We rent class sets of small fighting robots to schools and clubs. We need a wooden axe combat robot kit: pupils of about twelve build it once with hand tools, then it goes from booking to booking. It drives by radio on a flat indoor floor, gets under an opponent and strikes it with an axe. The handset is ours and is not part of this order.

The robots are rammed, struck, dropped into boxes and driven against walls with the stick held down. Whatever touches the floor or the opponent must be replaceable between bookings without opening the body. Pupils must not be able to reach the battery by hand, so it is charged in place. One switch must make every drive dead, and a lamp must show when they are live.

The maker should be an educational-kit firm with routers, laser cutters, presses and printers, and with regular suppliers of mouldings, circuit boards, small drives, batteries and hardware.

| Need | Target or limit |
|---|---|
| Volume | 5,000 kits a year |
| Space, axe at any angle | 210 long, 180 wide, 170 mm high |
| Mass, ready to fight | 350 g at most |
| Supply | 3.7 V nominal, charged by USB-C; plug grip 12 × 6.4 mm |
| Running time | 0.6 h at a mean 3 W |
| Top speed | at least 0.3 m/s |
| Full axe stroke | 0.5 s at most |
| Gets under | an edge 3 mm above the floor |
| Opponent's blow from above | 20 N |
| Ramming, head on | 20 N |
| Radio signal lost | all drives stop within 2 s |

**Design reasoning**

Two numbers shape this robot: the 3 mm edge it has to get under, and the 20 N it takes from above and from the front. The volume, 5,000 kits, is too many for hand fitting.

**Three drives, one spare**

I need two driven wheels and an axe. A small servo could swing the axe, but it would be a second spare to stock. I use the same bought TT gear motor, 48:1 with a shaft on both sides, for all three.

At 3.7 V it turns at 720 deg/s unloaded. On a 65 mm tyre that is 12.6 rad/s × 32.5 mm = 0.41 m/s. It stalls at 0.039 N m, or 1.2 N at each tyre. With 300 g as working mass, two thirds of it on the wheels and a friction of 0.8, the tyres slip at 0.3 × 9.81 × 0.67 × 0.8 = 1.6 N together. That is 0.026 N m per motor. The tyres therefore slip before the motors stall, but the lasting rating is only 0.010 N m, so long shoving matches heat them.

The wheels press straight on the shafts. Each wheel's middle is 16.6 mm outside its gearbox, so its 0.99 N share puts 16 N mm on the plastic bearings.

Four driven wheels would add two motors of 29 g each, and wheels where the forks should be. Two wheels with the fork tips dragging would wear the tips. I take two wheels and a ball castor 15 mm high in the nose.

**A body of two plates**

The castor puts the bottom plate's underside at 15 mm. The deck lies 30 mm above that plate, which leaves 3.75 mm above and below a gearbox 22.5 mm high. Two walls, 64 mm apart between centres, carry the drive motors outside, with the cell between them.

Every wooden piece is flat basswood plywood: 26 pieces of 2.5 mm and two of 4 mm. At 140,000 pieces a year I cut them by laser. A router leaves its cutter's radius in each slot corner, where square tabs must seat. A steel-rule die bruises the edges that do the locating.

The sheet varies from 2.4 to 2.6 mm, so no joint may grip on thickness. Slots are 2.7 mm wide, and pressed tabs grip by being 0.08 mm longer than their slots.

**Forks that skim**

Each fork is two plates side by side. The front edge stands from 0.3 to 1.8 mm above the floor and then climbs at 31 degrees. Two crossbars tie the forks into one frame, which slides over both body plates from the front. Screwing it on would make every fork change a bench job. Instead, the lower jaw of each inner plate has a barb that stands 0.5 mm into an opening in the bottom plate. Its ramp is 19 degrees going on and 54 degrees coming off. I estimate 10 N to fit the frame and 40 N to pull it off, both to be tested.

Ramming does not load the barbs. The closed ends of the slots meet, and 20 N on one such end is 20 / (2.5 × 2.5) = 3.2 MPa. The bare tip sees more: 20 / (1.5 × 2.5) = 5.3 MPa.

**Standing the axe motor up**

Laid flat on the deck, the axe motor would be exposed to blows, and one thin sheet would take its reaction. I stand it upright between two cheeks that rest on the bottom plate and also hook on the deck. The axis is then 58.8 mm up. The root discs clear the deck by 1.8 mm, and the motor's tail ends 5.8 mm above the floor. A lower axis would eat into both gaps. The tail passes through the bottom plate into a guard made of two 4 mm rings and a floor, with its underside at 4.5 mm.

Raising the axe takes about 0.011 kg × 9.81 × 0.045 m = 0.005 N m, an eighth of stall. The blow is the real load. When the axe stops dead, the spinning rotor drives on through the gears; I allow 0.22 N m, to be tested. The shaft's flats are 3.93 mm wide. One sheet of plywood at each end would see 6 × 220 / (3.93² × 5) = 17 MPa, too much for a soft edge. So each blade is glued to a hub and a collar. Three sheets at each end bring the pressure down to 5.7 MPa, if both ends share the blow. A washer-head screw bears on the shaft's end and keeps each root on.

The blades are anchor-shaped, so they strike both ways and their horns act as the stops. Forward, the horn tips land on the lower crossbar at 2.3 degrees above horizontal. Backward, they pass just over 1 mm behind the deck's edge and land on rubber bumpers at 165.5 degrees. There are no limit switches.

**Power and leads**

One protected 600 mAh cell holds 0.6 × 3.7 = 2.2 Wh. It feeds a receiver board under the deck, with a bridge and a resettable fuse for each motor. With all three motors stalled, the robot draws 2.9 A from a full cell. The main fuse and the rocker switch are rated at 3 A, so there is little to spare. The firmware must switch off a motor that has stalled for 0.5 s, because the motor fuses guard against shorted leads, not stalls.

Cell and switch leads are 24 AWG, motor leads 26 AWG and tied to the walls and one cheek. None crosses a moving joint. The switch sits in the rear wall, between the planes of the blades, with the lamp holes and the USB-C opening.

**Building and mending**

The drive motors go on their walls, and the rear wall is trapped between them. A second sheet is glued on the deck over each motor wall, and the board goes under the deck; the walls hook over the deck's rear edge and swing in. The axe unit slides in from the front and the leads are plugged in. A battery screen is pressed up into the deck on each side of it. The bottom plate, with castor, guard and cell, comes up from below on four screws. Then come the fork frame, blades and wheels.

Wheels and forks pull off by hand, the forks with the axe raised. The blades need a screwdriver. To change the cell, I take off the forks and four screws.

**Check against the brief**

- Space: met. With the axe swung through its range the robot takes 183 × 162.3 × 150.8 mm, within 210 × 180 × 170 mm.
- Mass: to be weighed. The working figure is 300 g; adding up every piece brings my estimate to about 298 g, still under 350 g.
- Supply: met for voltage and plug room; charging is to be tested. The single cell gives 3.7 V, and the 14 × 10 mm opening clears the 12 × 6.4 mm plug grip, but the charger is only specified so far.
- Running time: met with a new cell, 2.2 Wh / 3 W = 0.74 h against 0.6 h. Once the cell has lost 19% of its capacity it is missed, so the cell must be changed before then or be a larger one.
- Speed: to be tested. Unloaded it is 0.41 m/s at 3.7 V but only about 0.33 m/s near 3.0 V, which leaves little for drag.
- Axe stroke: to be tested. 163 degrees at 720 deg/s is 0.23 s; with the start I expect 0.3 s.
- Getting under 3 mm: met, at 1.8 mm.
- Blow from above: to be tested. At a rear corner of the deck, 18.75 mm outside a wall, 20 N makes 375 N mm. In a single sheet, a strip 18.75 mm wide, less the 3.1 mm notch for the wall's hook, would see 375 / (15.65 × 2.5² / 6) = 23 MPa across the face grain. Thin three-ply can crack at half that, and a side edge, where two tab slots leave 22.5 mm of a 37.5 mm strip, would still see 375 / (22.5 × 2.5² / 6) = 16 MPa. So a second sheet is glued on the deck over each motor wall, slotted round its hook and tabs. At the corner 9.75 mm of the strip is double and sees 375 / (9.75 × 5² / 6) = 9.2 MPa; at the side edge 20.5 mm is double and sees 375 / (20.5 × 5² / 6) = 4.4 MPa. Ahead of these sheets the single deck has no slots for a wall's tabs and sees about 375 / (37.5 × 2.5² / 6) = 9.6 MPa, now the weakest place I find in it. That leaves little to spare, and the wall ends 4 mm ahead of the sheets, so it does not back the whole strip. The stress there has to be worked out afresh; if it is too high, walls and sheets must reach further forward.
- Ramming: to be tested. The pressures above are modest, but a hit at the tips, 15 mm below the bottom plate's slots, also twists the frame.
- Stick held down against a wall: to be tested. The tyres slip at 0.026 N m, 2.6 times the motors' lasting torque. The motor gives 0.08 N m at 1.5 A, so each then draws about 0.026 / 0.08 × 1.5 = 0.49 A. The firmware must switch both wheel drives off once they have drawn over 0.35 A each for 3 s, until the stick is let go. Whether 3 s is short enough, and whether plain driving stays under 0.35 A, is to be tested, and long shoving matches will suffer. On a floor with a friction under 0.8 × 0.35 / 0.49 = 0.57 the tyres slip below 0.35 A and nothing switches the drives off, at up to 0.35 / 1.5 × 0.08 = 0.019 N m, 1.9 times the lasting torque. How hot the motors get there is to be tested too.
- Signal loss: to be tested. I specify 1 s, but the firmware is still to be written.
- Dead switch and live lamp: to be tested. The switch cuts the supply to all three drives, but the lamp and its circuit are only specified so far.
- Replaceable parts: met for wheels, castor, forks and blades; missed for the body's own plates, such as the deck and the cheeks, which mean taking it apart. They hold the body together, so I ask the buyer whether they may wait for the workshop.
- Battery out of reach: met. Even with the forks on, 10.5 to 12.7 mm stays open under the upper crossbar, enough for a slim finger. With them off, the gap between each cheek and wall is 19 mm wide. So a plywood screen 9 mm wide stands in each gap, from plate to plate. It leaves 4.1 mm beside the cheek and 5.75 mm beside the wall, which pass the leads but no finger.
- Volume: not shown yet. Flat laser-cut pieces and stock bought parts help, but the cutting time for 140,000 pieces a year must be worked out.
- Drops into boxes: not shown. I ask the buyer for the height, then forks, axe and shafts need a drop test.
- Building by pupils: to be tried with a class. Who solders the motor leads to their tags must be settled first.

Some weak spots stay open. Tips 0.3 mm off the floor will catch on a raised joint, so I ask the buyer whether the floors have any; if so, the tips must be raised, by less than 1.2 mm to stay under a 3 mm edge. The axe has no slip clutch, so its gear train takes every blow and will probably wear first; if a life test shows it wears too soon, a clutch must be added. The horns run across the blades' face grain, and their bending stress on landing is still to be calculated. The board's margin against brown-out with all motors stalled is worked out, not tested.

Open points, not yet in the model that follows:

- The body's plates, the drop height and the floors' joints: release waits for the buyer's answers.
- The deck ahead of its second sheets: release waits for the stress there to be worked out.

design.py (build123d, millimetres) builds the pieces and their assembly, and ends with product, the parts list, where each made piece names the folder of its shop programs. Its other words: bodies: what moves as one, the first standing still; joins: how the copies of a body hold; joints: a tree, each at 0 in the pose drawn; holds_by: the pair that keeps a setting, or hand, or load; flexible: thin and springy; stops: copies that meet at the end of a range; rolls: how it runs on the floor; cables: drawn only; order: each copy with the way it comes from, and how far; show: about six seconds of the product at work; slack: loose by nature, but captive; along: threaded on before the wire is fixed; in_place: wound, tied or threaded where it sits; yearly: how many are made in a year; spec: the ratings, loads, sizes and flows of such a product; turn: leaves its place by turning; drives: what moves each axis; tools: tool points with their payload. Part 1 of 2:

FILE: design.py
"""Plywood axe combat robot: two driven rear wheels, two forks and a twin-bladed axe, on three TT gear motors.

The origin is on the floor under the middle of the wheel axis. The robot faces -y; its right side is -x.
"""

import math
from collections import namedtuple

from build123d import *


# Plywood and its joints
PLY = 2.5  # basswood model plywood, 2.4 to 2.6
THICK_PLY = 4  # for the guard's rings
PLAY = 0.2  # no joint grips on the sheet's thickness
SLOT = PLY + PLAY
GRIP = 0.08  # a pressed tab is so much longer than its slot
LEAD_IN = 0.5  # chamfer on tabs and at the mouths of slots
SMALL_HOLE_D = 2.1  # for M2
BOLT_HOLE_D = 3.2  # for M3
NUT = (5.5, 2.4)  # ISO 4032 M3: across flats, high
NUT_SEAT = 4  # wood under the nut in a T-slot
TIE = (2.5, 1)  # strap of a 2.5 x 100 cable tie
TIE_HEAD = (3.6, 5, 4.7)
TIE_WEB = 3  # between its two slots

# TT gear motor, 48:1, with a shaft on both sides
GEARBOX_W = 22.5
GEARBOX_T = 18.8
GEARBOX_NOSE = 11.3  # this and the next six: from the output axis
GEARBOX_BACK = 26.3
NECK_END = 37
CAN_END = 46
CAP_END = 50.5
BOSS_END = 52.3
MOTOR_END = 53
NECK_T = 16.8
CAN_D = 20.2
CAN_T = 15.1
CAN_SEAT = 27
BOSS_D = 8.5
ROTOR_SHAFT_D = 2
NOSE_LUG = (5.7, 5.4, 3)
NOSE_HOLE_AT = 14.3
HOOK_AT = 31
HOOK = (2, 3)
STRAP_T = 0.9
STRAP_W = 8
TAG = (1.6, 1.6, 0.3)
TAG_AT = 48
TAG_PITCH = 10.6
SHAFT_D = 5.4
SHAFT_FLATS = 3.7
SHAFT_L = 36.8
SHAFT_SHOULDER = 9.9  # the flats begin so far from the middle
SHAFT_PILOT_D = 1.9
MOUNT_AT = 20.5
MOUNT_PITCH = 17.5
MOUNT_D = 3
PEG_AT = 11
PEG_D = 4
PEG_HOLE_D = 4.5
SHAFT_HOLE_D = 8
SHAFT_FIT = (SHAFT_FLATS - GRIP, SHAFT_D - GRIP)  # holes in plywood press on the shaft

# Stock wheel for the TT motor
TYRE_D = 65
TYRE_W = 25
TYRE_WALL = 2.2
TYRE_STRETCH = 0.6  # its beads are so much smaller than their seat
TYRE_SHOULDER = 1.5  # the crown falls so far to each side
TYRE_CORNER = 1.4
TREAD_DEPTH = 0.6
SIPE_DEPTH = 0.5
TREAD_GAP = 0.7
TREAD_RIBS = 6
RIB_W = 4
TREAD_BLOCKS = 40
SIPE_ANGLE = 14
RIM_D = 51.6
RIM_W = 24
RIM_SEAT_D = 49
RIM_BORE_D = 45.6
RIM_FLANGE = 1.3
RIM_WALL = 1.8
RIM_DRAFT = 1
RIM_FILLET = 0.6
SPOKES = 5
SPOKE_W = 6
SPOKE_RIB = (1, 5)
SPOKE_FACE = 10.4  # from the wheel's middle plane
WINDOW_FROM = 11.5
WINDOW_TO = 21.4
DISH_D = 16
DISH_DEPTH = 2.2
HUB_CAP_D = 8.4
HUB_D = 8.4
HUB_END = 15.6
SOCKET_DEPTH = 8
SOCKET_MOUTH = 0.05  # play at the mouth; the draft closes it further in
SOCKET_DRAFT = 0.5
CRUSH_RIB_R = 0.4  # a rib on each flat of the socket
CRUSH_GAP = 3.5  # between the ribs

# Chassis
AXLE_Z = TYRE_D / 2
PLATE_GAP = 30
BOTTOM_TOP = AXLE_Z - PLATE_GAP / 2
BOTTOM_Z = BOTTOM_TOP - PLY
DECK_Z = AXLE_Z + PLATE_GAP / 2
DECK_TOP = DECK_Z + PLY
PLATE_W = 104
PLATE_REAR = 29.5
PLATE_CORNER_R = 2.5
DECK_FRONT = -76
DECK_CHAMFER = 24
FINGER_CHAMFER = 3
BOTTOM_FRONT = -98.5
BOTTOM_CHAMFER = 31
WALL_X = 32  # middle of a motor wall
WALL_FRONT = -38
WALL_TAB = 7.5
WALL_TABS_Y = (-1.5, -17)
BOTTOM_TABS_Y = (-3, -30)
LUG_L = 8.5
LUG_H = 3
LUG_NECK = 3  # ahead of it the lug hooks over the deck
SHEET_INSIDE = 20  # the deck's second sheets stay clear of the blades
SHEET_FRONT = -34
SHEET_PLAY = 1  # round a wall's tabs and lug
WALL_SWING = 7  # the walls are hooked on at this angle and swung up
WALL_SCREW_Y = 17  # a screw from below draws the bottom plate on to each wall
WALL_SCREW_L = 10
WALL_SCREWS = [(side * WALL_X, WALL_SCREW_Y) for side in (-1, 1)]
WALL_TIE = (-33.5, 23.5)  # y and z of the tie on a drive motor's leads
WALL_INSIDE = WALL_X - PLY / 2
DRIVE_X = WALL_X + PLY / 2 + GEARBOX_T / 2
WHEEL_X = DRIVE_X + SHAFT_L / 2 - SOCKET_DEPTH + HUB_END
REAR_WALL_Y = PLATE_REAR - LUG_NECK  # its outer face
REAR_TAB = 18
PORT_NOTCH = (14, 10)  # clears the 12 x 6.4 grip of a USB-C plug
LAMP_HOLE_D = 3
LAMP_Z = 39.5

# Axe
PIVOT_Y = -50
PIVOT_Z = 58.8
AXE_ANGLE = 49
AXE_LOW = 2.3  # the lower horns land on the lower crossbar
BLADE_X = SHAFT_L / 2 - PLY  # inner face of a blade; its outer face is flush with the shaft's end, on which the pivot screw seats
ROOT_R = 7
ARM_HALF = 4.8
GUARD_FROM = 16.3
GUARD_TO = 24.3
GUARD_HALF = 11.6
HEAD_POINT = 92
HORN_TIP = (67, 54.8)
ARM_FLARE = ((GUARD_TO, ARM_HALF), (48, 6.2), (71.5, 10))  # arcs of half a blade: along the arm, across it
HORN_ROOT = (ARM_FLARE[-1], (74.2, 11.2), (75.6, 13.8))
HORN_INSIDE = (HORN_ROOT[-1], (76.3, 27.5), (72, 40.6))
BARB = ((69.7, 41.9), (67.8, 48), HORN_TIP)
HORN_BACK = (HORN_TIP, (75, 50.4), (79.8, 44.5))
HORN_OUTSIDE = ((79.1, 42.7), (82.3, 31), (84.4, 19))
HEAD_SWEEP = (HORN_OUTSIDE[-1], (86.8, 8.4), (HEAD_POINT, 0))
SPACER_AT = 79.2
SPACER_H = 30
SPACER_TAB = 7
SPACER_TAB_PITCH = 14.6
SPACER_TAB_POINT = 3
COLLAR_D = 10.5
COLLAR_HOLE_D = 12.2
CHEEK_X = GEARBOX_T / 2
CHEEK_CROWN_R = 8.6
CHEEK_LOBE_Z = 54
CHEEK_FRONT = -65.4  # the upper crossbar shuts the cheeks in
CHEEK_REAR = -34.5
CHEEK_FOOT = (-61, -27.5)  # toe and heel
CHEEK_HEEL_Z = 30
CHEEK_TAB = 13
CHEEK_SCREW_Y = -33.5
CHEEK_TIE = (-41, 29.5)  # y and z of the tie on the axe motor's leads
NOTCH_REAR = -38.5
NOTCH_STEPS = ((CHEEK_X + PLY + PLAY, NOTCH_REAR), (BLADE_X + PLY + 0.7, -58))  # half width, and where it begins
MOTOR_WINDOW_FRONT = -66
MOTOR_WINDOW_MOUTH = (23, 4)  # the leads rise here

# Rubber bumpers behind the rear wall; the horns' tips land on them 25 degrees off square
BUMPER = (10, 8.4, 5)  # base, top, height
BUMPER_X = BLADE_X + PLY / 2
HORN_R = math.hypot(*HORN_TIP)
HORN_DROP = math.asin((PIVOT_Z - BOTTOM_TOP - BUMPER[2]) / HORN_R)
BUMPER_Y = PIVOT_Y + HORN_R * math.cos(HORN_DROP)
AXE_HIGH = 180 + math.degrees(HORN_DROP - math.atan2(HORN_TIP[1], HORN_TIP[0]))
TAIL_W = 50  # the bottom plate reaches out under them
TAIL_REAR = 35

# Belly guard round the axe motor's end, its tags and its leads
BELLY = (46, 43, 10)  # wide, long, corner radius
BELLY_Y = -49
BELLY_ROOM_W = 25
BELLY_RINGS = 2
BELLY_SEAT = BOTTOM_Z - BELLY_RINGS * THICK_PLY  # the screws' heads bear here, sunk in the floor
BELLY_SCREW_X = 17.2
BELLY_SCREW_L = 20
BELLY_SCREWS = [(side * x, y) for x, y in ((BELLY_SCREW_X, PIVOT_Y), (CHEEK_X + PLY / 2, CHEEK_SCREW_Y)) for side in (-1, 1)]
HEAD_HOLE_D = 6.2
BOSS_HOLE_D = 10

# Forks: their outlines are given as (distance ahead of the wheel axis, height)
FORK_X = 31  # inner face of an inner fork
FORK_REAR = 62
FORK_TOP = 55.5
FORK_BROW = 78.3
FORK_KNEE = (87, 30.5)
FORK_DIP = (112.5, 13.3)
FORK_HOOK = (115.5, 17)
FORK_TIP = (140.5, 1.8)
FORK_SKIM = 0.3  # the tips pass so far over the floor
FORK_SOLE = ((122, FORK_SKIM), (80, 10.5))
FORK_HOLE = (128.5, 3.5)
FORK_HOLE_D = 2
DECK_LAP = 68  # the slots of fork and plate meet here
BOTTOM_LAP = 80
JAW_END_Z = 12.2  # the lower jaw tapers
JAW_SLIT = (12, 0.8)  # runs parallel to the sole and lets an inner fork's lower jaw spring
JAW_SLIT_SLOPE = 13.5
BARB_H = 0.5  # barb on that jaw, above the plate's underside
CATCH_L = 4
CATCH_RAMP = 2  # lead-in, 19 degrees
CATCH_BACK = 0.5  # holding flank, 54 degrees
CATCH_HOLE = (PLY + 0.6, 3.6)  # in the bottom plate; it ends just past the barb
LOW_TEETH = 5
LOW_TEETH_END = (110, 14.2)
HIGH_TEETH = 3
HIGH_TEETH_FROM = (77.8, 52)
HIGH_TEETH_END = (85.5, 29)
TOOTH_H = 1.3
BAR_W = 18.2  # to the middle of the scallops
SCALLOPS = 5
SCALLOP_H = 1.1
BAR_TAB_FROM = 3
BAR_TAB = 9
CLAW = ((6, 1.5), (4.4, 6.2))  # tip and belly of a tab: out from the fork, across the tab
UPPER_BAR = (68, DECK_Z - 0.2)
UPPER_BAR_TILT = 90
LOWER_BAR = (104.6, 9.8)
LOWER_BAR_TILT = 12

# Mini ball castor on the two small screws in the nose
CASTOR_Y = -88.4
CASTOR_PITCH = 15.5
CASTOR_FLANGE = (21, 13, 3)
CASTOR_BALL_D = 9.5

# Receiver on the two small screws in the deck
BOARD_Y = -3.5
BOARD_W = 44
BOARD_L = 54
BOARD_T = 1.6
BOARD_R = 2
BOARD_PITCH = 47
BOARD_HOLE_D = 2.5
BOARD_FACE = DECK_Z - PLY - BOARD_T  # the parts hang from it
PAD_WAIST = 27
PAD_TONGUE = 9
Connector = namedtuple("Connector", "pins pitch hole_d body mated")
PH = Connector(pins=2, pitch=2, hole_d=0.75, body=(5.9, 4.5, 6), mated=8)  # JST PH, for the motors
XH = Connector(pins=2, pitch=2.5, hole_d=1, body=(7.4, 5.75, 7), mated=9.8)  # JST XH, for the switch
XH3 = XH._replace(pins=3, hole_d=0.95, body=(9.9, 5.75, 7))  # for the cell and its thermistor
SOCKET_OFFSET = 0.55  # of the body from its pins
PLUG_GRIP = 0.04
SOCKETS = {"cell": (XH3, 15.7, 23.2), "switch": (XH, 16, 16), "right": (PH, 17, -23), "axe": (PH, -6.3, -23), "left": (PH, -17, -23)}  # on the board
USB = (8.94, 6.8, 3.16)  # USB-C receptacle: wide, long, high
USB_MOUTH = (8.34, 2.56, 6.2)
USB_TONGUE = (6.69, 0.7, 4.45)
USB_LEGS = [(side * 4.32, y) for side in (-1, 1) for y in (-3, 0.8)]
USB_LEG_HOLE = (1.2, 0.6)
USB_AT = (-9, (BOARD_L - USB[1]) / 2)  # on the board, its mouth at the rear edge
LAMPS = {"power": (7, 24), "charge": (-18.5, 24)}  # on the board

# Cell, switch and leads
CELL = (37, 30, 6)
CELL_GUARD = (4.5, 28.5, 3.6)
CELL_Y = -7.5
CELL_PAD = (30, 20, 1.5)
SCREEN = (9, 6)  # battery screen: its width and its tabs'
SCREEN_AT = (20.5, -36.5)  # between an axe cheek and a motor wall; the gaps beside it pass the leads but no finger
SWITCH_Z = 30  # on the centre line, clear of the blades and of the drive shafts
ROCKER_SWITCH_L = 15  # rim length, in front of the panel
ROCKER_SWITCH_W = 10.5  # rim width
ROCKER_SWITCH_RIM = 1.5  # rim thickness
ROCKER_SWITCH_CUT_L = 13.5  # cut-out length
ROCKER_SWITCH_CUT_W = 8.5  # cut-out width
ROCKER_SWITCH_PANEL_MIN = 0.8  # thinnest panel
ROCKER_SWITCH_PANEL_MAX = 2  # thickest panel
ROCKER_SWITCH_DEPTH = 10.5  # body depth behind the panel's front, without the tabs
ROCKER_SWITCH_TILT = 11  # tilt of the rocker to either side
ROCKER_SWITCH_TAB_W = 2.8  # width of the push-on tabs
ROCKER_SWITCH_TAB_L = 6  # length of the tabs
ROCKER_SWITCH_TABS = [[0, 0], [5, 0]]  # tabs' places, x and y
SWITCH_CUT = (ROCKER_SWITCH_CUT_L + 0.2, ROCKER_SWITCH_CUT_W)  # 0.2 longer, as in any panel over 1.5
SWITCH_PANEL = 1.9  # the wall is thinned to this at the switch's wedges
SWITCH_REBATE = (1.5, 4.5)
WIRE_D = 1.2  # 26 AWG
POWER_WIRE_D = 1.4  # 24 AWG

ON_FLOOR = (Align.CENTER, Align.CENTER, Align.MIN)
HANGING = (Align.CENTER, Align.CENTER, Align.MAX)


def tab(length, height, lead_in=LEAD_IN):
    """A tab that stands on the origin along +y, oversize, with a lead-in at its end."""
    half = (length + GRIP) / 2
    with BuildSketch() as sketch:
        Polygon((-half, 0), (half, 0), (half, height - lead_in), (half - LEAD_IN, height), (LEAD_IN - half, height), (-half, height - lead_in), align=None)
    return sketch.sketch


def jaw(depth, width):
    """A slot that runs in from an edge at the origin along +x, with a lead-in at its mouth."""
    half = width / 2
    with BuildSketch() as sketch:
        Polygon((0, -half - LEAD_IN), (LEAD_IN, -half), (depth, -half), (depth, half), (LEAD_IN, half), (0, half + LEAD_IN), align=None)
    return sketch.sketch


def t_slot(reach):
    """For an M3 screw that enters an edge at the origin and reaches so far along +y; its nut is pressed in from the side."""
    with BuildSketch() as sketch:
        Rectangle(BOLT_HOLE_D, reach + 0.5, align=(Align.CENTER, Align.MIN))
        with Locations((0, NUT_SEAT)):
            Rectangle(NUT[0] - GRIP, NUT[1] + PLAY, align=(Align.CENTER, Align.MIN))
    return sketch.sketch


def tie_slots():
    """Two slots for a cable tie, one above the other."""
    length, width = (size + 1 for size in TIE)
    with BuildSketch() as sketch:
        with GridLocations(0, TIE_WEB + width, 1, 2):
            Rectangle(length, width)
    return sketch.sketch


def flatted(across, diameter=SHAFT_D):
    """Section of the TT motor's shaft or can: a circle with two flats, which lie along x."""
    with BuildSketch() as sketch:
        Circle(diameter / 2)
        Rectangle(diameter + 1, across, mode=Mode.INTERSECT)
    return sketch.sketch


def motor_holes():
    """Holes for a TT gearbox's two M3 screws and its peg: shaft at the origin, can toward -x."""
    with BuildSketch() as sketch:
        with Locations((-MOUNT_AT, 0)), GridLocations(0, MOUNT_PITCH, 1, 2):
            Circle(BOLT_HOLE_D / 2)
        with Locations((-PEG_AT, 0)):
            Circle(PEG_HOLE_D / 2)
    return sketch.sketch


def plate_outline(front, corner):
    """Deck or bottom plate: round corners at the rear, long chamfers at the front."""
    half = PLATE_W / 2
    with BuildSketch() as sketch:
        Polygon((-half, PLATE_REAR), (-half, front + corner), (corner - half, front), (half - corner, front), (half, front + corner), (half, PLATE_REAR), align=None)
        fillet(sketch.vertices(), PLATE_CORNER_R)
    return sketch.sketch


def make_deck():
    with BuildPart() as deck:
        with BuildSketch():
            add(plate_outline(DECK_FRONT, DECK_CHAMFER))
            for half, begin in NOTCH_STEPS:  # room for the cheeks and the blades' guards
                with Locations((0, begin)):
                    Rectangle(2 * half, begin - DECK_FRONT, align=(Align.CENTER, Align.MAX), mode=Mode.SUBTRACT)
            with Locations((0, DECK_FRONT)):
                mouth = NOTCH_STEPS[-1][0]
                Polygon((-mouth - FINGER_CHAMFER, 0), (mouth + FINGER_CHAMFER, 0), (mouth, FINGER_CHAMFER), (-mouth, FINGER_CHAMFER), align=None, mode=Mode.SUBTRACT)
            for side in (-1, 1):
                with Locations((side * (FORK_X + PLY), -DECK_LAP)):
                    Rectangle(2 * SLOT, DECK_CHAMFER, align=(Align.CENTER, Align.MAX), mode=Mode.SUBTRACT)
                with Locations(*[(side * WALL_X, y) for y in WALL_TABS_Y]):
                    Rectangle(SLOT, WALL_TAB, mode=Mode.SUBTRACT)
                with Locations((side * WALL_X, PLATE_REAR)):
                    Rectangle(SLOT, 2 * (LUG_NECK + 0.1), mode=Mode.SUBTRACT)
                with Locations((side * SCREEN_AT[0], SCREEN_AT[1])):
                    Rectangle(SCREEN[1], SLOT, mode=Mode.SUBTRACT)
            with Locations((0, BOARD_Y)), GridLocations(0, BOARD_PITCH, 1, 2):
                Circle(SMALL_HOLE_D / 2, mode=Mode.SUBTRACT)
        extrude(amount=PLY)
    return deck.part


def make_deck_sheet():
    """Glued on the deck over the left motor wall, flush with the deck's edges; turned over, it fits the right."""
    with BuildPart() as sheet:
        with BuildSketch():
            add(plate_outline(DECK_FRONT, DECK_CHAMFER))
            with Locations((SHEET_INSIDE, PLATE_REAR)):
                Rectangle(PLATE_W / 2 - SHEET_INSIDE, PLATE_REAR - SHEET_FRONT, align=(Align.MIN, Align.MAX), mode=Mode.INTERSECT)
            with Locations((WALL_X, PLATE_REAR)):  # the lug slides in here
                Rectangle(SLOT + SHEET_PLAY, 2 * LUG_L + SHEET_PLAY, mode=Mode.SUBTRACT)
            with Locations(*[(WALL_X, y) for y in WALL_TABS_Y]):
                Rectangle(SLOT + SHEET_PLAY, WALL_TAB + SHEET_PLAY, mode=Mode.SUBTRACT)
        extrude(amount=PLY)
    return sheet.part


def make_bottom_plate():
    with BuildPart() as plate:
        with BuildSketch():
            add(plate_outline(BOTTOM_FRONT, BOTTOM_CHAMFER))
            with Locations((0, TAIL_REAR)):
                RectangleRounded(TAIL_W, 2 * (TAIL_REAR - PLATE_REAR), PLATE_CORNER_R, align=(Align.CENTER, Align.MAX))
            with Locations((0, MOTOR_WINDOW_FRONT)):  # the axe motor and its leads reach through here into the guard
                Rectangle(2 * (CHEEK_X + PLAY), NOTCH_REAR - MOTOR_WINDOW_FRONT, align=(Align.CENTER, Align.MIN), mode=Mode.SUBTRACT)
                Rectangle(*MOTOR_WINDOW_MOUTH, align=(Align.CENTER, Align.MIN), mode=Mode.SUBTRACT)
            with Locations((0, PIVOT_Y)):  # for the cheeks' tabs
                Rectangle(2 * (CHEEK_X + SLOT), CHEEK_TAB + PLAY, mode=Mode.SUBTRACT)
            for side in (-1, 1):
                with Locations((side * (FORK_X + PLY), -BOTTOM_LAP)):
                    Rectangle(2 * SLOT, BOTTOM_CHAMFER, align=(Align.CENTER, Align.MAX), mode=Mode.SUBTRACT)
                with Locations((side * (FORK_X + PLY / 2), -FORK_REAR - LEAD_IN - CATCH_L - PLAY / 2)):  # for a fork's barb
                    Rectangle(*CATCH_HOLE, align=(Align.CENTER, Align.MIN), mode=Mode.SUBTRACT)
                with Locations(*[(side * WALL_X, y) for y in BOTTOM_TABS_Y]):
                    Rectangle(SLOT, WALL_TAB + PLAY, mode=Mode.SUBTRACT)
                with Locations((side * SCREEN_AT[0], SCREEN_AT[1])):
                    Rectangle(SCREEN[1] + PLAY, SLOT, mode=Mode.SUBTRACT)
            with Locations(*WALL_SCREWS, *BELLY_SCREWS):
                Circle(BOLT_HOLE_D / 2, mode=Mode.SUBTRACT)
            with Locations((0, CASTOR_Y)), GridLocations(CASTOR_PITCH, 0, 2, 1):
                Circle(SMALL_HOLE_D / 2, mode=Mode.SUBTRACT)
        extrude(amount=PLY)
    return plate.part


def belly_outline(hole_d):
    with BuildSketch() as sketch:
        with Locations((0, BELLY_Y)):
            RectangleRounded(*BELLY)
        with Locations(*BELLY_SCREWS):
            Circle(hole_d / 2, mode=Mode.SUBTRACT)
    return sketch.sketch


def make_guard_ring():
    """Two of them wall in the axe motor's end under the bottom plate. It is."""
    with BuildPart() as ring:
        with BuildSketch():
            add(belly_outline(BOLT_HOLE_D))
            with Locations((0, MOTOR_WINDOW_FRONT)):
                RectangleRounded(BELLY_ROOM_W, NOTCH_REAR - MOTOR_WINDOW_FRONT, 2, align=(Align.CENTER, Align.MIN), mode=Mode.SUBTRACT)
        extrude(amount=THICK_PLY)
    return ring.part


def make_guard_floor():
    """Glued under the rings."""
    with BuildPart() as floor:
        with BuildSketch():
            add(belly_outline(HEAD_HOLE_D))
            with Locations((0, PIVOT_Y)):
                Circle(BOSS_HOLE_D / 2, mode=Mode.SUBTRACT)
        extrude(amount=PLY)
    return floor.part


def make_motor_wall():
    """Origin on the wheel axis, x to the rear. Below the deck it is."""
    with BuildPart() as wall:
        with BuildSketch() as outline:
            with Locations((WALL_FRONT, 0)):
                Rectangle(PLATE_REAR - WALL_FRONT, PLATE_GAP, align=(Align.MIN, Align.CENTER))
            with Locations((PLATE_REAR, PLATE_GAP / 2)):  # the lug that stands above the deck
                Rectangle(LUG_L, PLY + LUG_H, align=(Align.MAX, Align.MIN))
            fillet(outline.vertices().group_by(Axis.Y)[-1], LUG_H)
            with Locations((REAR_WALL_Y, PLATE_GAP / 2)):  # its throat
                throat = PLY + PLAY / 2
                Polygon((0, 0), (0, throat), (-LUG_L, throat + LUG_L * math.tan(math.radians(WALL_SWING))), (-LUG_L, 0), align=None, mode=Mode.SUBTRACT)
            with Locations(*[(y, PLATE_GAP / 2) for y in WALL_TABS_Y]):
                add(tab(WALL_TAB, PLY, lead_in=PLY / 2))
            with Locations(*[(y, -PLATE_GAP / 2) for y in BOTTOM_TABS_Y]):
                add(tab(WALL_TAB, PLY), rotation=180)
            with Locations((WALL_SCREW_Y, -PLATE_GAP / 2)):
                add(t_slot(WALL_SCREW_L - PLY), mode=Mode.SUBTRACT)
            add(motor_holes(), mode=Mode.SUBTRACT)
            Circle(SHAFT_HOLE_D / 2, mode=Mode.SUBTRACT)
            with Locations((REAR_WALL_Y - PLY / 2, 0)):
                Rectangle(SLOT, REAR_TAB, mode=Mode.SUBTRACT)
            with Locations((WALL_TIE[0], WALL_TIE[1] - AXLE_Z)):
                add(tie_slots(), mode=Mode.SUBTRACT)
        extrude(amount=PLY)
    return wall.part


def make_rear_wall():
    """Shuts the cell in, carries the switch and leaves the charging socket and the lamps free. It is."""
    switch = (0, SWITCH_Z - AXLE_Z)
    with BuildPart() as wall:
        with BuildSketch():
            Rectangle(2 * WALL_INSIDE, PLATE_GAP)
            with PolarLocations(WALL_INSIDE, 2):
                add(tab(REAR_TAB, PLY), rotation=-90)
            with Locations((-USB_AT[0], PLATE_GAP / 2)):
                Rectangle(*PORT_NOTCH, align=(Align.CENTER, Align.MAX), mode=Mode.SUBTRACT)
            with Locations(*[(-x, LAMP_Z - AXLE_Z) for x, _ in LAMPS.values()]):
                Circle(LAMP_HOLE_D / 2, mode=Mode.SUBTRACT)
            with Locations((0, -PLATE_GAP / 2)), GridLocations(2 * BUMPER_X, 0, 2, 1):  # the bumpers reach in under the wall
                Rectangle(BUMPER[0] + 0.5, BUMPER[2] + 0.5, align=(Align.CENTER, Align.MIN), mode=Mode.SUBTRACT)
            with Locations(switch):  # cut-out for a 15 x 10.5 rocker switch
                Rectangle(*SWITCH_CUT, mode=Mode.SUBTRACT)
        extrude(amount=PLY)
        with BuildSketch(Plane.XY.offset(PLY)):
            with Locations(switch):
                Rectangle(SWITCH_CUT[0] + 2 * SWITCH_REBATE[0], SWITCH_REBATE[1])
        extrude(amount=SWITCH_PANEL - PLY, mode=Mode.SUBTRACT)
    return wall.part


def make_battery_screen():
    """Keeps fingers off the cell. Its face grain runs upright, and its tabs end short of the plates' outer faces."""
    with BuildPart() as screen:
        with BuildSketch():
            Rectangle(SCREEN[0], PLATE_GAP)
            with PolarLocations(PLATE_GAP / 2, 2, 90):
                add(tab(SCREEN[1], PLY - PLAY), rotation=-90)
        extrude(amount=PLY)
    return screen.part


def make_axe_cheek():
    """Origin on the axe's axis, x to the rear. It stands on toe and heel, and is screwed down at the heel. Below the deck it is."""
    front, rear, toe, heel, screw_y, tie_y = (y - PIVOT_Y for y in (CHEEK_FRONT, CHEEK_REAR, *CHEEK_FOOT, CHEEK_SCREW_Y, CHEEK_TIE[0]))
    lobe, deck, step, foot, tie_z = (z - PIVOT_Z for z in (CHEEK_LOBE_Z, DECK_Z, CHEEK_HEEL_Z, BOTTOM_TOP, CHEEK_TIE[1]))
    slope = CHEEK_CROWN_R / math.sqrt(2)
    brow, ear = (-math.sqrt(CHEEK_CROWN_R**2 - lobe**2), lobe), (rear, 2 * slope - rear)
    with BuildPart() as cheek:
        with BuildSketch() as outline:
            with BuildLine():
                Polyline(brow, (front, lobe), (front, deck - PLY), (toe, foot), (heel, foot), (heel, step), (rear, step), ear, (slope, slope))
                ThreePointArc((slope, slope), (0, CHEEK_CROWN_R), brow)
            make_face()
            fillet([outline.vertices().sort_by_distance(corner)[0] for corner in (brow, (front, lobe), ear)], 3)
            with Locations((0, foot)):
                add(tab(CHEEK_TAB, PLY), rotation=180)
            with Locations((screw_y, foot)):
                add(t_slot(BELLY_SEAT + BELLY_SCREW_L - BOTTOM_TOP), mode=Mode.SUBTRACT)
            with Locations((rear, deck + PLY / 2)):
                add(jaw(CHEEK_REAR - NOTCH_REAR, SLOT), rotation=180, mode=Mode.SUBTRACT)
            Circle(COLLAR_HOLE_D / 2, mode=Mode.SUBTRACT)
            add(motor_holes(), rotation=90, mode=Mode.SUBTRACT)
            with Locations((tie_y, tie_z)):
                add(tie_slots(), mode=Mode.SUBTRACT)
        extrude(amount=PLY)
    return cheek.part


def teeth(start, end, count):
    """Three points for each round tooth of a row along a fork's upper edge."""
    start, step = Vector(start), (Vector(end) - Vector(start)) / count
    rise = Vector(-step.Y, step.X).normalized() * TOOTH_H
    return [(start + step * k, start + step * (k + 0.5) + rise, start + step * (k + 1)) for k in range(count)]


def fork(edge, barbed=False):
    """A fork plate, x forward; edge lists the lines and arcs from its brow to the dip behind the hook."""
    with BuildPart() as plate:
        with BuildSketch() as outline:
            with BuildLine():
                Polyline(FORK_DIP, FORK_HOOK, FORK_TIP, (FORK_TIP[0], FORK_SKIM), *FORK_SOLE, (FORK_REAR, JAW_END_Z), (FORK_REAR, FORK_TOP), (FORK_BROW, FORK_TOP))
                for points in edge:
                    if len(points) == 3:
                        ThreePointArc(*points)
                    else:
                        Line(*points)
            make_face()
            fillet(outline.vertices().group_by(Axis.X)[0], 1.2)
            for lap, z in ((DECK_LAP, DECK_Z + SLOT / 2), (BOTTOM_LAP, BOTTOM_TOP - SLOT / 2)):
                with Locations((FORK_REAR, z)):
                    add(jaw(lap - FORK_REAR, SLOT), mode=Mode.SUBTRACT)
            if barbed:
                with Locations((FORK_REAR + LEAD_IN, BOTTOM_TOP - SLOT)):
                    Polygon((0, 0), (CATCH_L, 0), (CATCH_L - CATCH_BACK, PLAY + BARB_H), (CATCH_RAMP, PLAY + BARB_H), align=None)
                with Locations(Location((BOTTOM_LAP, BOTTOM_TOP - SLOT), -JAW_SLIT_SLOPE)), Locations((-JAW_SLIT[1], 0)):
                    SlotOverall(sum(JAW_SLIT), JAW_SLIT[1], align=Align.MIN, mode=Mode.SUBTRACT)
            for at, tilt in ((UPPER_BAR, UPPER_BAR_TILT), (LOWER_BAR, LOWER_BAR_TILT)):
                with Locations(Location(at, -tilt)), Locations((BAR_TAB_FROM, PLAY / 2)):
                    Rectangle(BAR_TAB, SLOT, align=(Align.MIN, Align.MAX), mode=Mode.SUBTRACT)
            with Locations(FORK_HOLE):
                Circle(FORK_HOLE_D / 2, mode=Mode.SUBTRACT)
        extrude(amount=PLY)
    return plate.part


def make_inner_fork():
    """Straight above the knee, toothed below it."""
    return fork([((FORK_BROW, FORK_TOP), FORK_KNEE), *teeth(FORK_KNEE, LOW_TEETH_END, LOW_TEETH), (LOW_TEETH_END, FORK_DIP)], barbed=True)


def make_outer_fork():
    """Toothed above the knee, a smooth sweep below it."""
    step = (89, 28.3)
    return fork([((FORK_BROW, FORK_TOP), HIGH_TEETH_FROM), *teeth(HIGH_TEETH_FROM, HIGH_TEETH_END, HIGH_TEETH), (HIGH_TEETH_END, step), (step, (100, 19.6), FORK_DIP)])


def make_crossbar():
    """Straight edge on the x axis, scallops toward -y, a claw-shaped tab at each end."""
    wave = FORK_X / SCALLOPS
    out, near, far = FORK_X + 2 * PLY, GRIP / 2 - BAR_TAB_FROM, -BAR_TAB_FROM - BAR_TAB - GRIP / 2
    tip, belly = ((out + x, near - y) for x, y in CLAW)
    with BuildPart() as bar:
        with BuildSketch():
            with BuildLine():
                Polyline((0, 0), (FORK_X, 0), (FORK_X, near), (out + 1, near), tip)
                ThreePointArc(tip, belly, (out + 0.5, far))
                Polyline((out + 0.5, far), (FORK_X, far), (FORK_X, -BAR_W - SCALLOP_H))
                for k in range(SCALLOPS):
                    way = (-1) ** k
                    turn = ((k + 0.5) * wave, -BAR_W)
                    TangentArc((k * wave, way * SCALLOP_H - BAR_W), turn, tangent=(1, 0))
                    TangentArc(((k + 1) * wave, -way * SCALLOP_H - BAR_W), turn, tangent=(-1, 0))
                mirror(about=Plane.YZ)
            make_face()
        extrude(amount=PLY)
    return bar.part


def make_blade():
    """Origin on the axe's axis, x along the arm."""
    neck = (math.sqrt(ROOT_R**2 - ARM_HALF**2), ARM_HALF)
    with BuildPart() as blade:
        with BuildSketch():
            with BuildLine():
                ThreePointArc((-ROOT_R, 0), (0, ROOT_R), neck)
                Line(neck, ARM_FLARE[0])
                for arc in (ARM_FLARE, HORN_ROOT, HORN_INSIDE, BARB, HORN_BACK, HORN_OUTSIDE, HEAD_SWEEP):
                    ThreePointArc(*arc)
                Line(HORN_INSIDE[-1], BARB[0])
                Line(HORN_BACK[-1], HORN_OUTSIDE[0])
                mirror(about=Plane.XZ)
            make_face()
            with Locations((GUARD_FROM, 0)):  # the anchor's cross guard
                RectangleRounded(GUARD_TO - GUARD_FROM, 2 * GUARD_HALF, 1.5, align=(Align.MIN, Align.CENTER))
            add(flatted(*SHAFT_FIT), mode=Mode.SUBTRACT)
            with Locations((SPACER_AT + PLY / 2, 0)), GridLocations(0, SPACER_TAB_PITCH, 1, 2):
                Rectangle(SLOT, SPACER_TAB, mode=Mode.SUBTRACT)
        extrude(amount=PLY)
    return blade.part


def make_blade_spacer():
    half, point = (SPACER_TAB + GRIP) / 2, PLY + SPACER_TAB_POINT
    with BuildPart() as spacer:
        with BuildSketch():
            Rectangle(2 * BLADE_X, SPACER_H)
            with PolarLocations(BLADE_X, 2), GridLocations(0, SPACER_TAB_PITCH, 1, 2):
                Polygon((0, -half), (PLY + 1, -half), (point, -0.5), (point, 0.5), (PLY + 1, half), (0, half), align=None)
        extrude(amount=PLY)
    return spacer.part


def shaft_disc(diameter, thickness):
    with BuildPart() as disc:
        with BuildSketch():
            Circle(diameter / 2)
            add(flatted(*SHAFT_FIT), mode=Mode.SUBTRACT)
        extrude(amount=thickness)
    return disc.part


def make_axe_hub():
    """Glued behind a blade's root. Blade, hub and collar bear on the shaft's flats together."""
    return shaft_disc(2 * ROOT_R, PLY)


def make_axe_collar():
    """Glued behind the hub."""
    return shaft_disc(COLLAR_D, PLY)


def make_board_pad():
    """Backs the receiver and leaves room for the sockets' pins at its corners. It is."""
    with BuildPart() as pad:
        with BuildSketch() as outline:
            Rectangle(BOARD_W, PAD_WAIST)
            Rectangle(PAD_TONGUE, BOARD_L)
            fillet(outline.vertices(), 1.5)
            with GridLocations(0, BOARD_PITCH, 1, 2):
                Circle(BOARD_HOLE_D / 2, mode=Mode.SUBTRACT)
        extrude(amount=PLY)
    return pad.part


def make_receiver_board():
    with BuildPart() as board:
        with BuildSketch():
            RectangleRounded(BOARD_W, BOARD_L, BOARD_R)
            with GridLocations(0, BOARD_PITCH, 1, 2):
                Circle(BOARD_HOLE_D / 2, mode=Mode.SUBTRACT)
            for kind, x, y in SOCKETS.values():
                with Locations((x, y)), GridLocations(kind.pitch, 0, kind.pins, 1):
                    Circle(kind.hole_d / 2, mode=Mode.SUBTRACT)
            with Locations(USB_AT), Locations(*USB_LEGS):
                SlotOverall(*USB_LEG_HOLE, rotation=90, mode=Mode.SUBTRACT)
        extrude(amount=BOARD_T)
    return board.part


# The bought wheel


def rim_window():
    """The opening between two spokes, about +x."""
    half = math.radians(180 / SPOKES)
    corner = WINDOW_TO * Vector(math.cos(lean := half - math.asin(SPOKE_W / 2 / WINDOW_TO)), math.sin(lean))
    with BuildSketch() as window:
        with BuildLine():
            flank = Line(corner, (WINDOW_FROM - 2, 0))
            TangentArc((WINDOW_TO, 0), flank @ 0, tangent=(0, 1))
            mirror(about=Plane.XZ)
        make_face()
        fillet(window.vertices().sort_by(Axis.X)[0], 4.5)
    return window.sketch


def make_rim():
    """Five-spoke rim; z points outward from the wheel's middle plane."""
    slope = math.tan(math.radians(RIM_DRAFT))
    edge, back, floor = RIM_W / 2, SPOKE_FACE - RIM_WALL, SPOKE_FACE - DISH_DEPTH
    lip, seat, bore, dish, hub, cap = (d / 2 for d in (RIM_D, RIM_SEAT_D, RIM_BORE_D, DISH_D, HUB_D, HUB_CAP_D))
    under = floor - RIM_WALL
    with BuildPart() as rim:
        with BuildSketch(Plane.XZ) as section:
            Polygon(
                (0, SPOKE_FACE), (bore, SPOKE_FACE), (bore + 0.8, edge), (lip, edge), (lip, edge - RIM_FLANGE + 0.2),  # spokes and outer lip
                (seat, edge - RIM_FLANGE), (seat, RIM_FLANGE - edge),  # tyre seat
                (lip, RIM_FLANGE - edge - 0.2), (lip, -edge), (bore + slope * (edge + back), -edge), (bore, back),  # inner lip and barrel
                (dish + 1.3, back), (dish + 0.3, under), (hub + slope * (HUB_END + under), under), (hub, -HUB_END), (0, -HUB_END),  # hub
                align=None)
            fillet(section.vertices().filter_by_position(Axis.Y, under, back), RIM_FILLET)
        revolve(axis=Axis.Z)
        with BuildSketch(Plane.XY.offset(back - SPOKE_RIB[1])):  # a rib behind each spoke
            with PolarLocations(hub - 0.5, SPOKES):
                Rectangle(bore - hub + 1, SPOKE_RIB[0], align=(Align.MIN, Align.CENTER))
        extrude(amount=SPOKE_RIB[1] + 0.5, taper=-RIM_DRAFT)
        with BuildSketch(Plane.XZ):  # the dish round the cap
            Polygon((0, SPOKE_FACE), (0, floor + 1.2), (cap - 0.6, floor + 1.2), (cap, floor), (dish - 1, floor), (dish, SPOKE_FACE), align=None)
        revolve(axis=Axis.Z, mode=Mode.SUBTRACT)
        with BuildSketch(Plane.XY.offset(back)):
            with PolarLocations(0, SPOKES, 180 / SPOKES):
                add(rim_window())
        extrude(amount=RIM_WALL, taper=-2 * RIM_DRAFT, mode=Mode.SUBTRACT)
        with BuildSketch(Plane.XY.offset(-HUB_END)):  # socket for the TT motor's shaft, 5.4 x 3.7
            add(flatted(SHAFT_FLATS + SOCKET_MOUTH, SHAFT_D + SOCKET_MOUTH))
        extrude(amount=SOCKET_DEPTH, taper=SOCKET_DRAFT, mode=Mode.SUBTRACT)
        chamfer(rim.faces().sort_by(Axis.Z)[0].inner_wires()[0].edges(), 0.4)
        with Locations((0, 0, 2 - HUB_END)), GridLocations(0, CRUSH_GAP + 2 * CRUSH_RIB_R, 1, 2):
            Cylinder(CRUSH_RIB_R, SOCKET_DEPTH - 2, align=ON_FLOOR)
            Cone(CRUSH_RIB_R / 2, CRUSH_RIB_R, 1.5, align=HANGING)
        with Locations((0, 0, SOCKET_DEPTH - HUB_END)):  # cored out beyond the shoulder that the shaft stops on
            Cone(1.7, 1.45, floor - 1 + HUB_END - SOCKET_DEPTH, align=ON_FLOOR, mode=Mode.SUBTRACT)
    return rim.part


def tyre_section(inset):
    """Half a section of the tyre, x the radius, so far inside its skin."""
    crown, side, seat, bead = TYRE_D / 2 - inset, TYRE_W / 2 - inset, (RIM_SEAT_D - TYRE_STRETCH) / 2, RIM_W / 2 - RIM_FLANGE - inset
    shoulder = (crown - TYRE_SHOULDER, side - TYRE_CORNER)
    with BuildSketch() as section:
        with BuildLine():
            top = TangentArc((crown, 0), shoulder, tangent=(0, 1))
            corner = TangentArc(shoulder, (shoulder[0] - 1.9, side), tangent=top % 1)
            if inset:
                Polyline(corner @ 1, (RIM_D / 2 + 0.6, bead), (seat, bead), (seat, 0))
            else:
                Polyline(corner @ 1, (RIM_D / 2 + 0.6, side - 0.5), (RIM_D / 2, bead + 0.2), (seat, bead), (seat, 0))
            mirror(about=Plane.XZ)
        make_face()
    return section.sketch


def make_tyre():
    """A hollow tyre with six ribs of staggered blocks."""
    crown_r = ((TYRE_W / 2 - TYRE_CORNER) ** 2 + TYRE_SHOULDER**2) / (2 * TYRE_SHOULDER)
    rib_angle = math.degrees(RIB_W / crown_r)
    centre = TYRE_D / 2 - crown_r
    with BuildPart() as tyre:
        with BuildSketch(Plane.XZ):
            add(tyre_section(0))
            add(tyre_section(TYRE_WALL), mode=Mode.SUBTRACT)
            with Locations((centre, 0)), PolarLocations(crown_r, TREAD_RIBS - 1, rib_angle * (1 - TREAD_RIBS / 2), rib_angle * (TREAD_RIBS - 1)):
                Rectangle(2 * TREAD_DEPTH, TREAD_GAP, mode=Mode.SUBTRACT)
        revolve(axis=Axis.Z)
        sipes = []
        for rib in range(TREAD_RIBS):
            across = rib - (TREAD_RIBS - 1) / 2
            outer = rib in (0, TREAD_RIBS - 1)
            on_rib = Pos(centre, 0, 0) * Rot(0, -rib_angle * across, 0) * Pos(crown_r, 0, outer * math.copysign(1, across))
            slant = Rot(0 if outer else math.copysign(SIPE_ANGLE, across), 0, 0)
            sipe = Box(2 * SIPE_DEPTH, TREAD_GAP, RIB_W + 2 * outer, mode=Mode.PRIVATE)
            sipes += [Rot(0, 0, 360 / TREAD_BLOCKS * (k + rib % 2 / 2 + 0.25)) * on_rib * slant * sipe for k in range(TREAD_BLOCKS)]
        add(Compound(sipes), mode=Mode.SUBTRACT)
    return tyre.part


# The bought TT gear motor: output axis along z, middle plane at z = 0, can toward -x, peg and tags toward -z


def make_gearbox():
    with BuildPart() as box:
        with Locations((GEARBOX_NOSE, 0, 0)):
            Box(GEARBOX_NOSE + GEARBOX_BACK, GEARBOX_W, GEARBOX_T, align=(Align.MAX, Align.CENTER, Align.CENTER))
        fillet(box.edges().filter_by(Axis.Z).group_by(Axis.X)[-1], 5)
        chamfer(box.faces().sort_by(Axis.Z)[-1].edges() + box.faces().sort_by(Axis.Z)[0].edges(), 0.4)
        with BuildSketch(Plane.XY.offset(2)):  # seam of the two halves
            with Locations(((GEARBOX_NOSE - GEARBOX_BACK) / 2, 0)):
                Rectangle(50, 50)
                RectangleRounded(GEARBOX_NOSE + GEARBOX_BACK - 0.4, GEARBOX_W - 0.4, 4.8, mode=Mode.SUBTRACT)
        extrude(amount=0.2, mode=Mode.SUBTRACT)
        with BuildSketch(Plane.YZ.offset(-NECK_END)):
            add(flatted(NECK_T, GEARBOX_W - 0.4))
        extrude(amount=NECK_END - GEARBOX_BACK + 0.5)
        with BuildSketch(Plane.YZ.offset(-NECK_END)):
            add(flatted(CAN_T, CAN_D))
        extrude(amount=NECK_END - CAN_SEAT, mode=Mode.SUBTRACT)
        with Locations((-HOOK_AT, 0, NECK_T / 2), (-HOOK_AT, 0, -NECK_T / 2)):
            Box(*HOOK, 2 * STRAP_T)
        with Locations((GEARBOX_NOSE, 0, 0)):
            Box(*NOSE_LUG, align=(Align.MIN, Align.CENTER, Align.CENTER))
        with Locations((-PEG_AT, 0, -GEARBOX_T / 2)):
            Cylinder(PEG_D / 2, 2, align=HANGING)
        with Locations((NOSE_HOLE_AT, 0), (-MOUNT_AT, MOUNT_PITCH / 2), (-MOUNT_AT, -MOUNT_PITCH / 2)):
            Hole(MOUNT_D / 2)
        Hole(SHAFT_D / 2 + 0.1)
    return box.part


def make_motor_can():
    with BuildPart() as can:
        with BuildSketch(Plane.YZ.offset(-CAN_END)):
            add(flatted(CAN_T, CAN_D))
        extrude(amount=CAN_END - CAN_SEAT)
        with BuildSketch(Plane.YZ.offset(-CAN_END)):
            Circle(ROTOR_SHAFT_D / 2)
        extrude(amount=CAN_END - MOTOR_END)
    return can.part


def make_motor_cap():
    with BuildPart() as cap:
        with BuildSketch(Plane.YZ.offset(-CAP_END)):
            add(flatted(CAN_T, CAN_D))
        extrude(amount=CAP_END - CAN_END)
        fillet(cap.faces().sort_by(Axis.X)[0].edges(), 1.2)
        with BuildSketch(Plane.YZ.offset(-CAP_END)):
            Circle(BOSS_D / 2)
        extrude(amount=CAP_END - BOSS_END)
        with BuildSketch(Plane.YZ.offset(-CAN_END)):
            Circle(ROTOR_SHAFT_D / 2)
        extrude(amount=CAN_END - MOTOR_END, mode=Mode.SUBTRACT)
    return cap.part


def make_motor_tag():
    with BuildPart() as tag:
        Box(TAG[2], TAG[1], TAG[0], align=HANGING)
    return tag.part


def make_motor_strap():
    front, outside = HOOK_AT - 3, CAP_END + STRAP_T
    with BuildPart() as strap:
        with BuildSketch(Plane.XZ) as loop:
            with Locations((-front, 0)):
                Rectangle(outside - front, NECK_T + 2 * STRAP_T, align=(Align.MAX, Align.CENTER))
            fillet(loop.vertices().group_by(Axis.X)[0], 2 + STRAP_T)
            with Locations((-CAP_END, 0)):
                RectangleRounded(CAP_END, NECK_T, 2, align=(Align.MIN, Align.CENTER), mode=Mode.SUBTRACT)
        extrude(amount=STRAP_W / 2, both=True)
        with BuildSketch(Plane.YZ.offset(-outside)):  # ring round the rear bearing
            Circle(BOSS_D / 2 + 2.1)
        extrude(amount=STRAP_T)
        with BuildSketch(Plane.YZ.offset(-outside)):
            Circle(BOSS_D / 2 + 0.2)
        extrude(amount=STRAP_T, mode=Mode.SUBTRACT)
        with Locations((-HOOK_AT, 0, 0)):
            Box(*HOOK, 2 * GEARBOX_T, mode=Mode.SUBTRACT)
    return strap.part


def make_output_shaft():
    with BuildPart() as shaft:
        with BuildSketch():
            add(flatted(SHAFT_FLATS))
        extrude(amount=SHAFT_L / 2, both=True)
        Cylinder(SHAFT_D / 2, 2 * SHAFT_SHOULDER)
        with Locations((0, 0, SHAFT_L / 2), (0, 0, -SHAFT_L / 2)):
            Cylinder(SHAFT_PILOT_D / 2, 17, mode=Mode.SUBTRACT)
    return shaft.part


# Other bought parts


def screw(diameter, length, head_d, head_h, point, collar_d=0):
    """A cross-recessed pan head screw; its head bears on z = 0."""
    with BuildPart() as part:
        Cylinder(head_d / 2, head_h, align=ON_FLOOR)
        fillet(part.edges().sort_by(Axis.Z)[-1], head_h / 2)
        if collar_d:
            Cylinder(collar_d / 2, 0.5, align=ON_FLOOR)
        Cylinder(diameter / 2, length - point, align=HANGING)
        with Locations((0, 0, point - length)):
            Cone(max(diameter / 2 - point, 0.25), diameter / 2, point, align=HANGING)
        with Locations((0, 0, head_h)), PolarLocations(0, 2, angular_range=180):
            Box(head_d / 2, diameter / 4, head_h * 0.6, align=HANGING, mode=Mode.SUBTRACT)
    return part.part


def make_drive_screw():
    return screw(3, 28, 5.6, 2.4, 0.35)


def make_cheek_screw():
    return screw(3, 30, 5.6, 2.4, 0.35)


def make_wall_screw():
    return screw(3, WALL_SCREW_L, 5.6, 2.4, 0.35)


def make_guard_screw():
    return screw(3, BELLY_SCREW_L, 5.6, 2.4, 0.35)


def make_small_screw():
    return screw(2, 10, 3, 0.6, 0.25)


def make_pivot_screw():
    return screw(2.3, 7, 4.2, 2, 1.8, collar_d=6)


def lock_nut(diameter, flats, hexagon_h, height):
    """A nut with a nylon insert; it stands on z = 0, with two flats facing along x."""
    with BuildPart() as nut:
        with BuildSketch():
            RegularPolygon(flats / 2, 6, major_radius=False, rotation=30)
        extrude(amount=hexagon_h)
        with Locations((0, 0, hexagon_h)):
            Cone(0.475 * flats, 0.4 * flats, height - hexagon_h, align=ON_FLOOR)
        Hole(diameter / 2)
    return nut.part


def make_nut():
    return lock_nut(3, 5.5, 2.4, 4)


def make_small_nut():
    return lock_nut(2, 4, 1.6, 2.2)


def make_slot_nut():
    with BuildPart() as nut:
        with BuildSketch():
            RegularPolygon(NUT[0] / 2, 6, major_radius=False)
        extrude(amount=NUT[1])
        Hole(1.5)
    return nut.part


def make_bumper():
    """Its adhesive face lies on z = 0."""
    base, top, height = BUMPER
    with BuildPart() as bumper:
        Cone(top / 2, base / 2, height, align=HANGING)
    return bumper.part


def make_cable_tie():
    """Drawn tight round the web between two slots, from x = 0 to PLY, and two leads beyond it, which run along z."""
    width, thick = TIE
    inside = PLY + WIRE_D
    with BuildPart() as tie:
        with BuildSketch():
            with Locations((inside / 2, 0)):
                RectangleRounded(inside + 2 * thick, TIE_WEB + 2 * thick, thick)
                Rectangle(inside, TIE_WEB, mode=Mode.SUBTRACT)
        extrude(amount=width / 2, both=True)
        with Locations((inside, 0)):
            Box(*TIE_HEAD, align=(Align.MIN, Align.CENTER, Align.CENTER))
    return tie.part


def make_castor_cup():
    """Its flange lies on z = 0; a closed skirt with two flats reaches past the ball's middle."""
    length, width, thick = CASTOR_FLANGE
    ball = BOTTOM_Z - CASTOR_BALL_D / 2
    with BuildPart() as cup:
        with BuildSketch():
            SlotOverall(length, 7)
            Circle(width / 2)
            with GridLocations(CASTOR_PITCH, 0, 2, 1):
                Circle(1.25, mode=Mode.SUBTRACT)
        extrude(amount=-thick)
        with BuildSketch():
            add(flatted(CASTOR_BALL_D + 1.3, width), rotation=90)
        extrude(amount=-ball - 2)
        with Locations((0, 0, -ball)):
            Sphere(CASTOR_BALL_D / 2 + 0.05, mode=Mode.SUBTRACT)
    return cup.part


def make_castor_ball():
    with BuildPart() as ball:
        Sphere(CASTOR_BALL_D / 2)
    return ball.part


def make_cell():
    with BuildPart() as cell:
        Box(*CELL, align=ON_FLOOR)
        fillet(cell.edges().filter_by(Axis.X), 1.8)
    return cell.part


def make_cell_guard():
    """The cell's protection board, under tape."""
    with BuildPart() as guard:
        with Locations(((CELL[0] + CELL_GUARD[0]) / 2, 0, CELL[2] / 2)):
            Box(*CELL_GUARD)
        fillet(guard.faces().sort_by(Axis.X)[-1].edges(), 0.5)
    return guard.part


def make_cell_pad():
    with BuildPart() as pad:
        Box(*CELL_PAD, align=ON_FLOOR)
    return pad.part


def make_rocker_switch_housing():
    with BuildPart() as housing:
        with Locations((0, 0, ROCKER_SWITCH_RIM / 2)):
            Box(ROCKER_SWITCH_L, ROCKER_SWITCH_W, ROCKER_SWITCH_RIM)
        fillet(housing.edges().filter_by(Axis.Z), 1)
        chamfer(housing.faces().sort_by(Axis.Z)[-1].edges(), 0.5)
        with Locations((0, 0, -ROCKER_SWITCH_DEPTH / 2)):
            Box(ROCKER_SWITCH_CUT_L - 0.3, ROCKER_SWITCH_CUT_W - 0.3, ROCKER_SWITCH_DEPTH)
        with BuildSketch(Plane.XZ):  # snap wedges at both ends; their slopes take every panel thickness
            end = ROCKER_SWITCH_CUT_L / 2 - 0.2
            Polygon((end, -ROCKER_SWITCH_PANEL_MIN), (end + 0.75, -ROCKER_SWITCH_PANEL_MAX - 0.4), (end, -ROCKER_SWITCH_DEPTH * 0.65), align=None)
            mirror(about=Plane.YZ)
        extrude(amount=ROCKER_SWITCH_CUT_W * 0.22, both=True)
        with Locations((0, 0, -2.5 - ROCKER_SWITCH_L / 10)):  # well for the rocker
            Box(ROCKER_SWITCH_CUT_L - 2.3, ROCKER_SWITCH_CUT_W - 1.7, ROCKER_SWITCH_L, align=(Align.CENTER, Align.CENTER, Align.MIN), mode=Mode.SUBTRACT)
        with Locations(Location((0, 0, ROCKER_SWITCH_RIM / 2), (90, 0, 0))):
            Cylinder(0.65, ROCKER_SWITCH_CUT_W - 0.8, mode=Mode.SUBTRACT)  # the rocker's pivots snap in here
        with Locations(*[(x, y, -ROCKER_SWITCH_DEPTH - ROCKER_SWITCH_TAB_L / 2) for x, y in ROCKER_SWITCH_TABS]):
            Box(0.8, ROCKER_SWITCH_TAB_W, ROCKER_SWITCH_TAB_L)
        with Locations(*[Location((x, y, -ROCKER_SWITCH_DEPTH - ROCKER_SWITCH_TAB_L * 0.6), (0, 90, 0)) for x, y in ROCKER_SWITCH_TABS]):
            Cylinder(ROCKER_SWITCH_TAB_W / 7, 2, mode=Mode.SUBTRACT)
    return housing.part

def make_rocker_switch_rocker():
    r, slope = ROCKER_SWITCH_CUT_L / 2 - 1.3, math.tan(math.radians(ROCKER_SWITCH_TILT))
    top = ROCKER_SWITCH_RIM / 2 + 0.3  # height of the V's bottom above the pivot
    with BuildPart() as level:
        with BuildSketch(Plane.XZ):
            Circle(r)
            Polygon((0, top), (r, top + r * slope), (r, -2), (-r, -2), (-r, top + r * slope), align=None, mode=Mode.INTERSECT)
        extrude(amount=ROCKER_SWITCH_CUT_W / 2 - 1, both=True)
        with Locations(Location((0, 0, 0), (90, 0, 0))):
            Cylinder(0.6, ROCKER_SWITCH_CUT_W - 0.9)
        with BuildSketch(Plane(Location((0.55 * r, 0, top + 0.55 * r * slope), (0, -ROCKER_SWITCH_TILT, 0)))):
            Rectangle(r * 0.4, 0.6)  # I: on
        extrude(amount=-0.2, mode=Mode.SUBTRACT)
        with BuildSketch(Plane(Location((-0.55 * r, 0, top + 0.55 * r * slope), (0, ROCKER_SWITCH_TILT, 0)))):
            Circle(r * 0.2)  # O: off
            Circle(r * 0.2 - 0.5, mode=Mode.SUBTRACT)
        extrude(amount=-0.2, mode=Mode.SUBTRACT)
    with BuildPart() as rocker:
        with Locations(Location((0, 0, ROCKER_SWITCH_RIM / 2), (0, -ROCKER_SWITCH_TILT, 0))):
            add(level.part)
    return rocker.part


def jst_socket(kind):
    """It stands on the board at z = 0, with its pins on the x axis."""
    length, width, height = kind.body
    with BuildPart() as socket:
        with Locations((0, -SOCKET_OFFSET, 0)):
            Box(*kind.body, align=ON_FLOOR)
        with Locations((0, -SOCKET_OFFSET, 1.2)):
            Box(length - 1, width - 1, height, align=ON_FLOOR, mode=Mode.SUBTRACT)
        with Locations((0, width / 2 - SOCKET_OFFSET, 2)):  # keyway
            Box(1.2, 2, height, align=ON_FLOOR, mode=Mode.SUBTRACT)
        with GridLocations(kind.pitch, 0, kind.pins, 1):
            Cylinder(kind.hole_d / 2 - 0.05, 3.4, align=HANGING)
    return socket.part


def jst_plug(kind):
    """In its socket's coordinates."""
    length, width, height = kind.body
    with BuildPart() as plug:
        with Locations((0, -SOCKET_OFFSET, 1.2)):
            Box(length - 1 + PLUG_GRIP, width - 1 + PLUG_GRIP, height - 1.2, align=ON_FLOOR)
        with Locations((0, -SOCKET_OFFSET, height)):
            Box(length, width, kind.mated - height, align=ON_FLOOR)
        with Locations((0, width / 2 - SOCKET_OFFSET - 0.5, 2.5)):  # key
            Box(1, 1, height - 2.5, align=ON_FLOOR)
    return plug.part


def make_socket():
    return jst_socket(PH)


def make_plug():
    return jst_plug(PH)


def make_power_socket():
    return jst_socket(XH)


def make_power_plug():
    return jst_plug(XH)


def make_cell_socket():
    return jst_socket(XH3)


def make_cell_plug():
    return jst_plug(XH3)


def make_charging_socket():
    """USB Type-C receptacle; it lies on the board at z = 0, with its mouth toward +y."""
    width, length, height = USB
    mouth = Plane(origin=(0, length / 2, height / 2), x_dir=(1, 0, 0), z_dir=(0, -1, 0))
    with BuildPart() as socket:
        with BuildSketch(mouth):
            RectangleRounded(width, height, 1.2)
        extrude(amount=length)
        with Locations((0, 0, height / 2)), Locations(*USB_LEGS):
            Box(0.3, 0.8, height / 2 + 1, align=HANGING)
        with BuildSketch(mouth):
            RectangleRounded(*USB_MOUTH[:2], 0.9)
        extrude(amount=USB_MOUTH[2], mode=Mode.SUBTRACT)
        with BuildSketch(mouth.offset(USB_MOUTH[2])):
            Rectangle(*USB_TONGUE[:2])
        extrude(amount=-USB_TONGUE[2])
    return socket.part


# Places


def upright(x, y=0, z=0):
    """A plate along the robot, its own x to the rear, from x to x + PLY."""
    return Location(Plane(origin=(x, y, z), x_dir=(0, 1, 0), z_dir=(1, 0, 0)))


def forward(x, y=0, z=0):
    """A plate along the robot, its own x to the front, from x to x - PLY."""
    return Location(Plane(origin=(x, y, z), x_dir=(0, -1, 0), z_dir=(-1, 0, 0)))


def on_axe(x):
    return forward(x, PIVOT_Y, PIVOT_Z) * Rot(0, 0, AXE_ANGLE)


def across_forks(at, tilt):
    return Pos(0, -at[0], at[1]) * Rot(tilt, 0, 0) * Pos(0, 0, -PLY)


def on_drive(side, x):
    """On the wheel axis, z outward; side is -1 on the right and 1 on the left."""
    return Location(Plane(origin=(side * x, 0, AXLE_Z), x_dir=(0, 1, 0), z_dir=(side, 0, 0)))


AXE_MOTOR = Location(Plane(origin=(0, PIVOT_Y, PIVOT_Z), x_dir=(0, 0, 1), z_dir=(1, 0, 0)))
MOTORS = [on_drive(-1, DRIVE_X), on_drive(1, DRIVE_X), AXE_MOTOR]
WHEELS = [on_drive(side, WHEEL_X) for side in (-1, 1)]
MOUNTS = [Pos(-MOUNT_AT, side * MOUNT_PITCH / 2) for side in (-1, 1)]
TAGS = [Pos(-TAG_AT, side * TAG_PITCH / 2, -CAN_T / 2) for side in (-1, 1)]
BOARD = Pos(0, BOARD_Y, BOARD_FACE + BOARD_T) * Rot(0, 180, 0)
PLUGS = {name: BOARD * Pos(x, y, BOARD_T) for name, (_, x, y) in SOCKETS.items()}
CELL_PLACE = Pos(0, CELL_Y, BOTTOM_TOP + CELL_PAD[2]) * Rot(0, 0, 90)
SWITCH = Location(Plane(origin=(0, REAR_WALL_Y, SWITCH_Z), x_dir=(-1, 0, 0), z_dir=(0, 1, 0)))
TIES = [Location(Plane(origin=(x, *at), x_dir=(way, 0, 0), z_dir=(0, 1, 0)))
        for x, at, way in ((-WALL_INSIDE - PLY, WALL_TIE, 1), (WALL_INSIDE + PLY, WALL_TIE, -1), (CHEEK_X, CHEEK_TIE, 1))]
OVER = Rot(180, 0, 0)
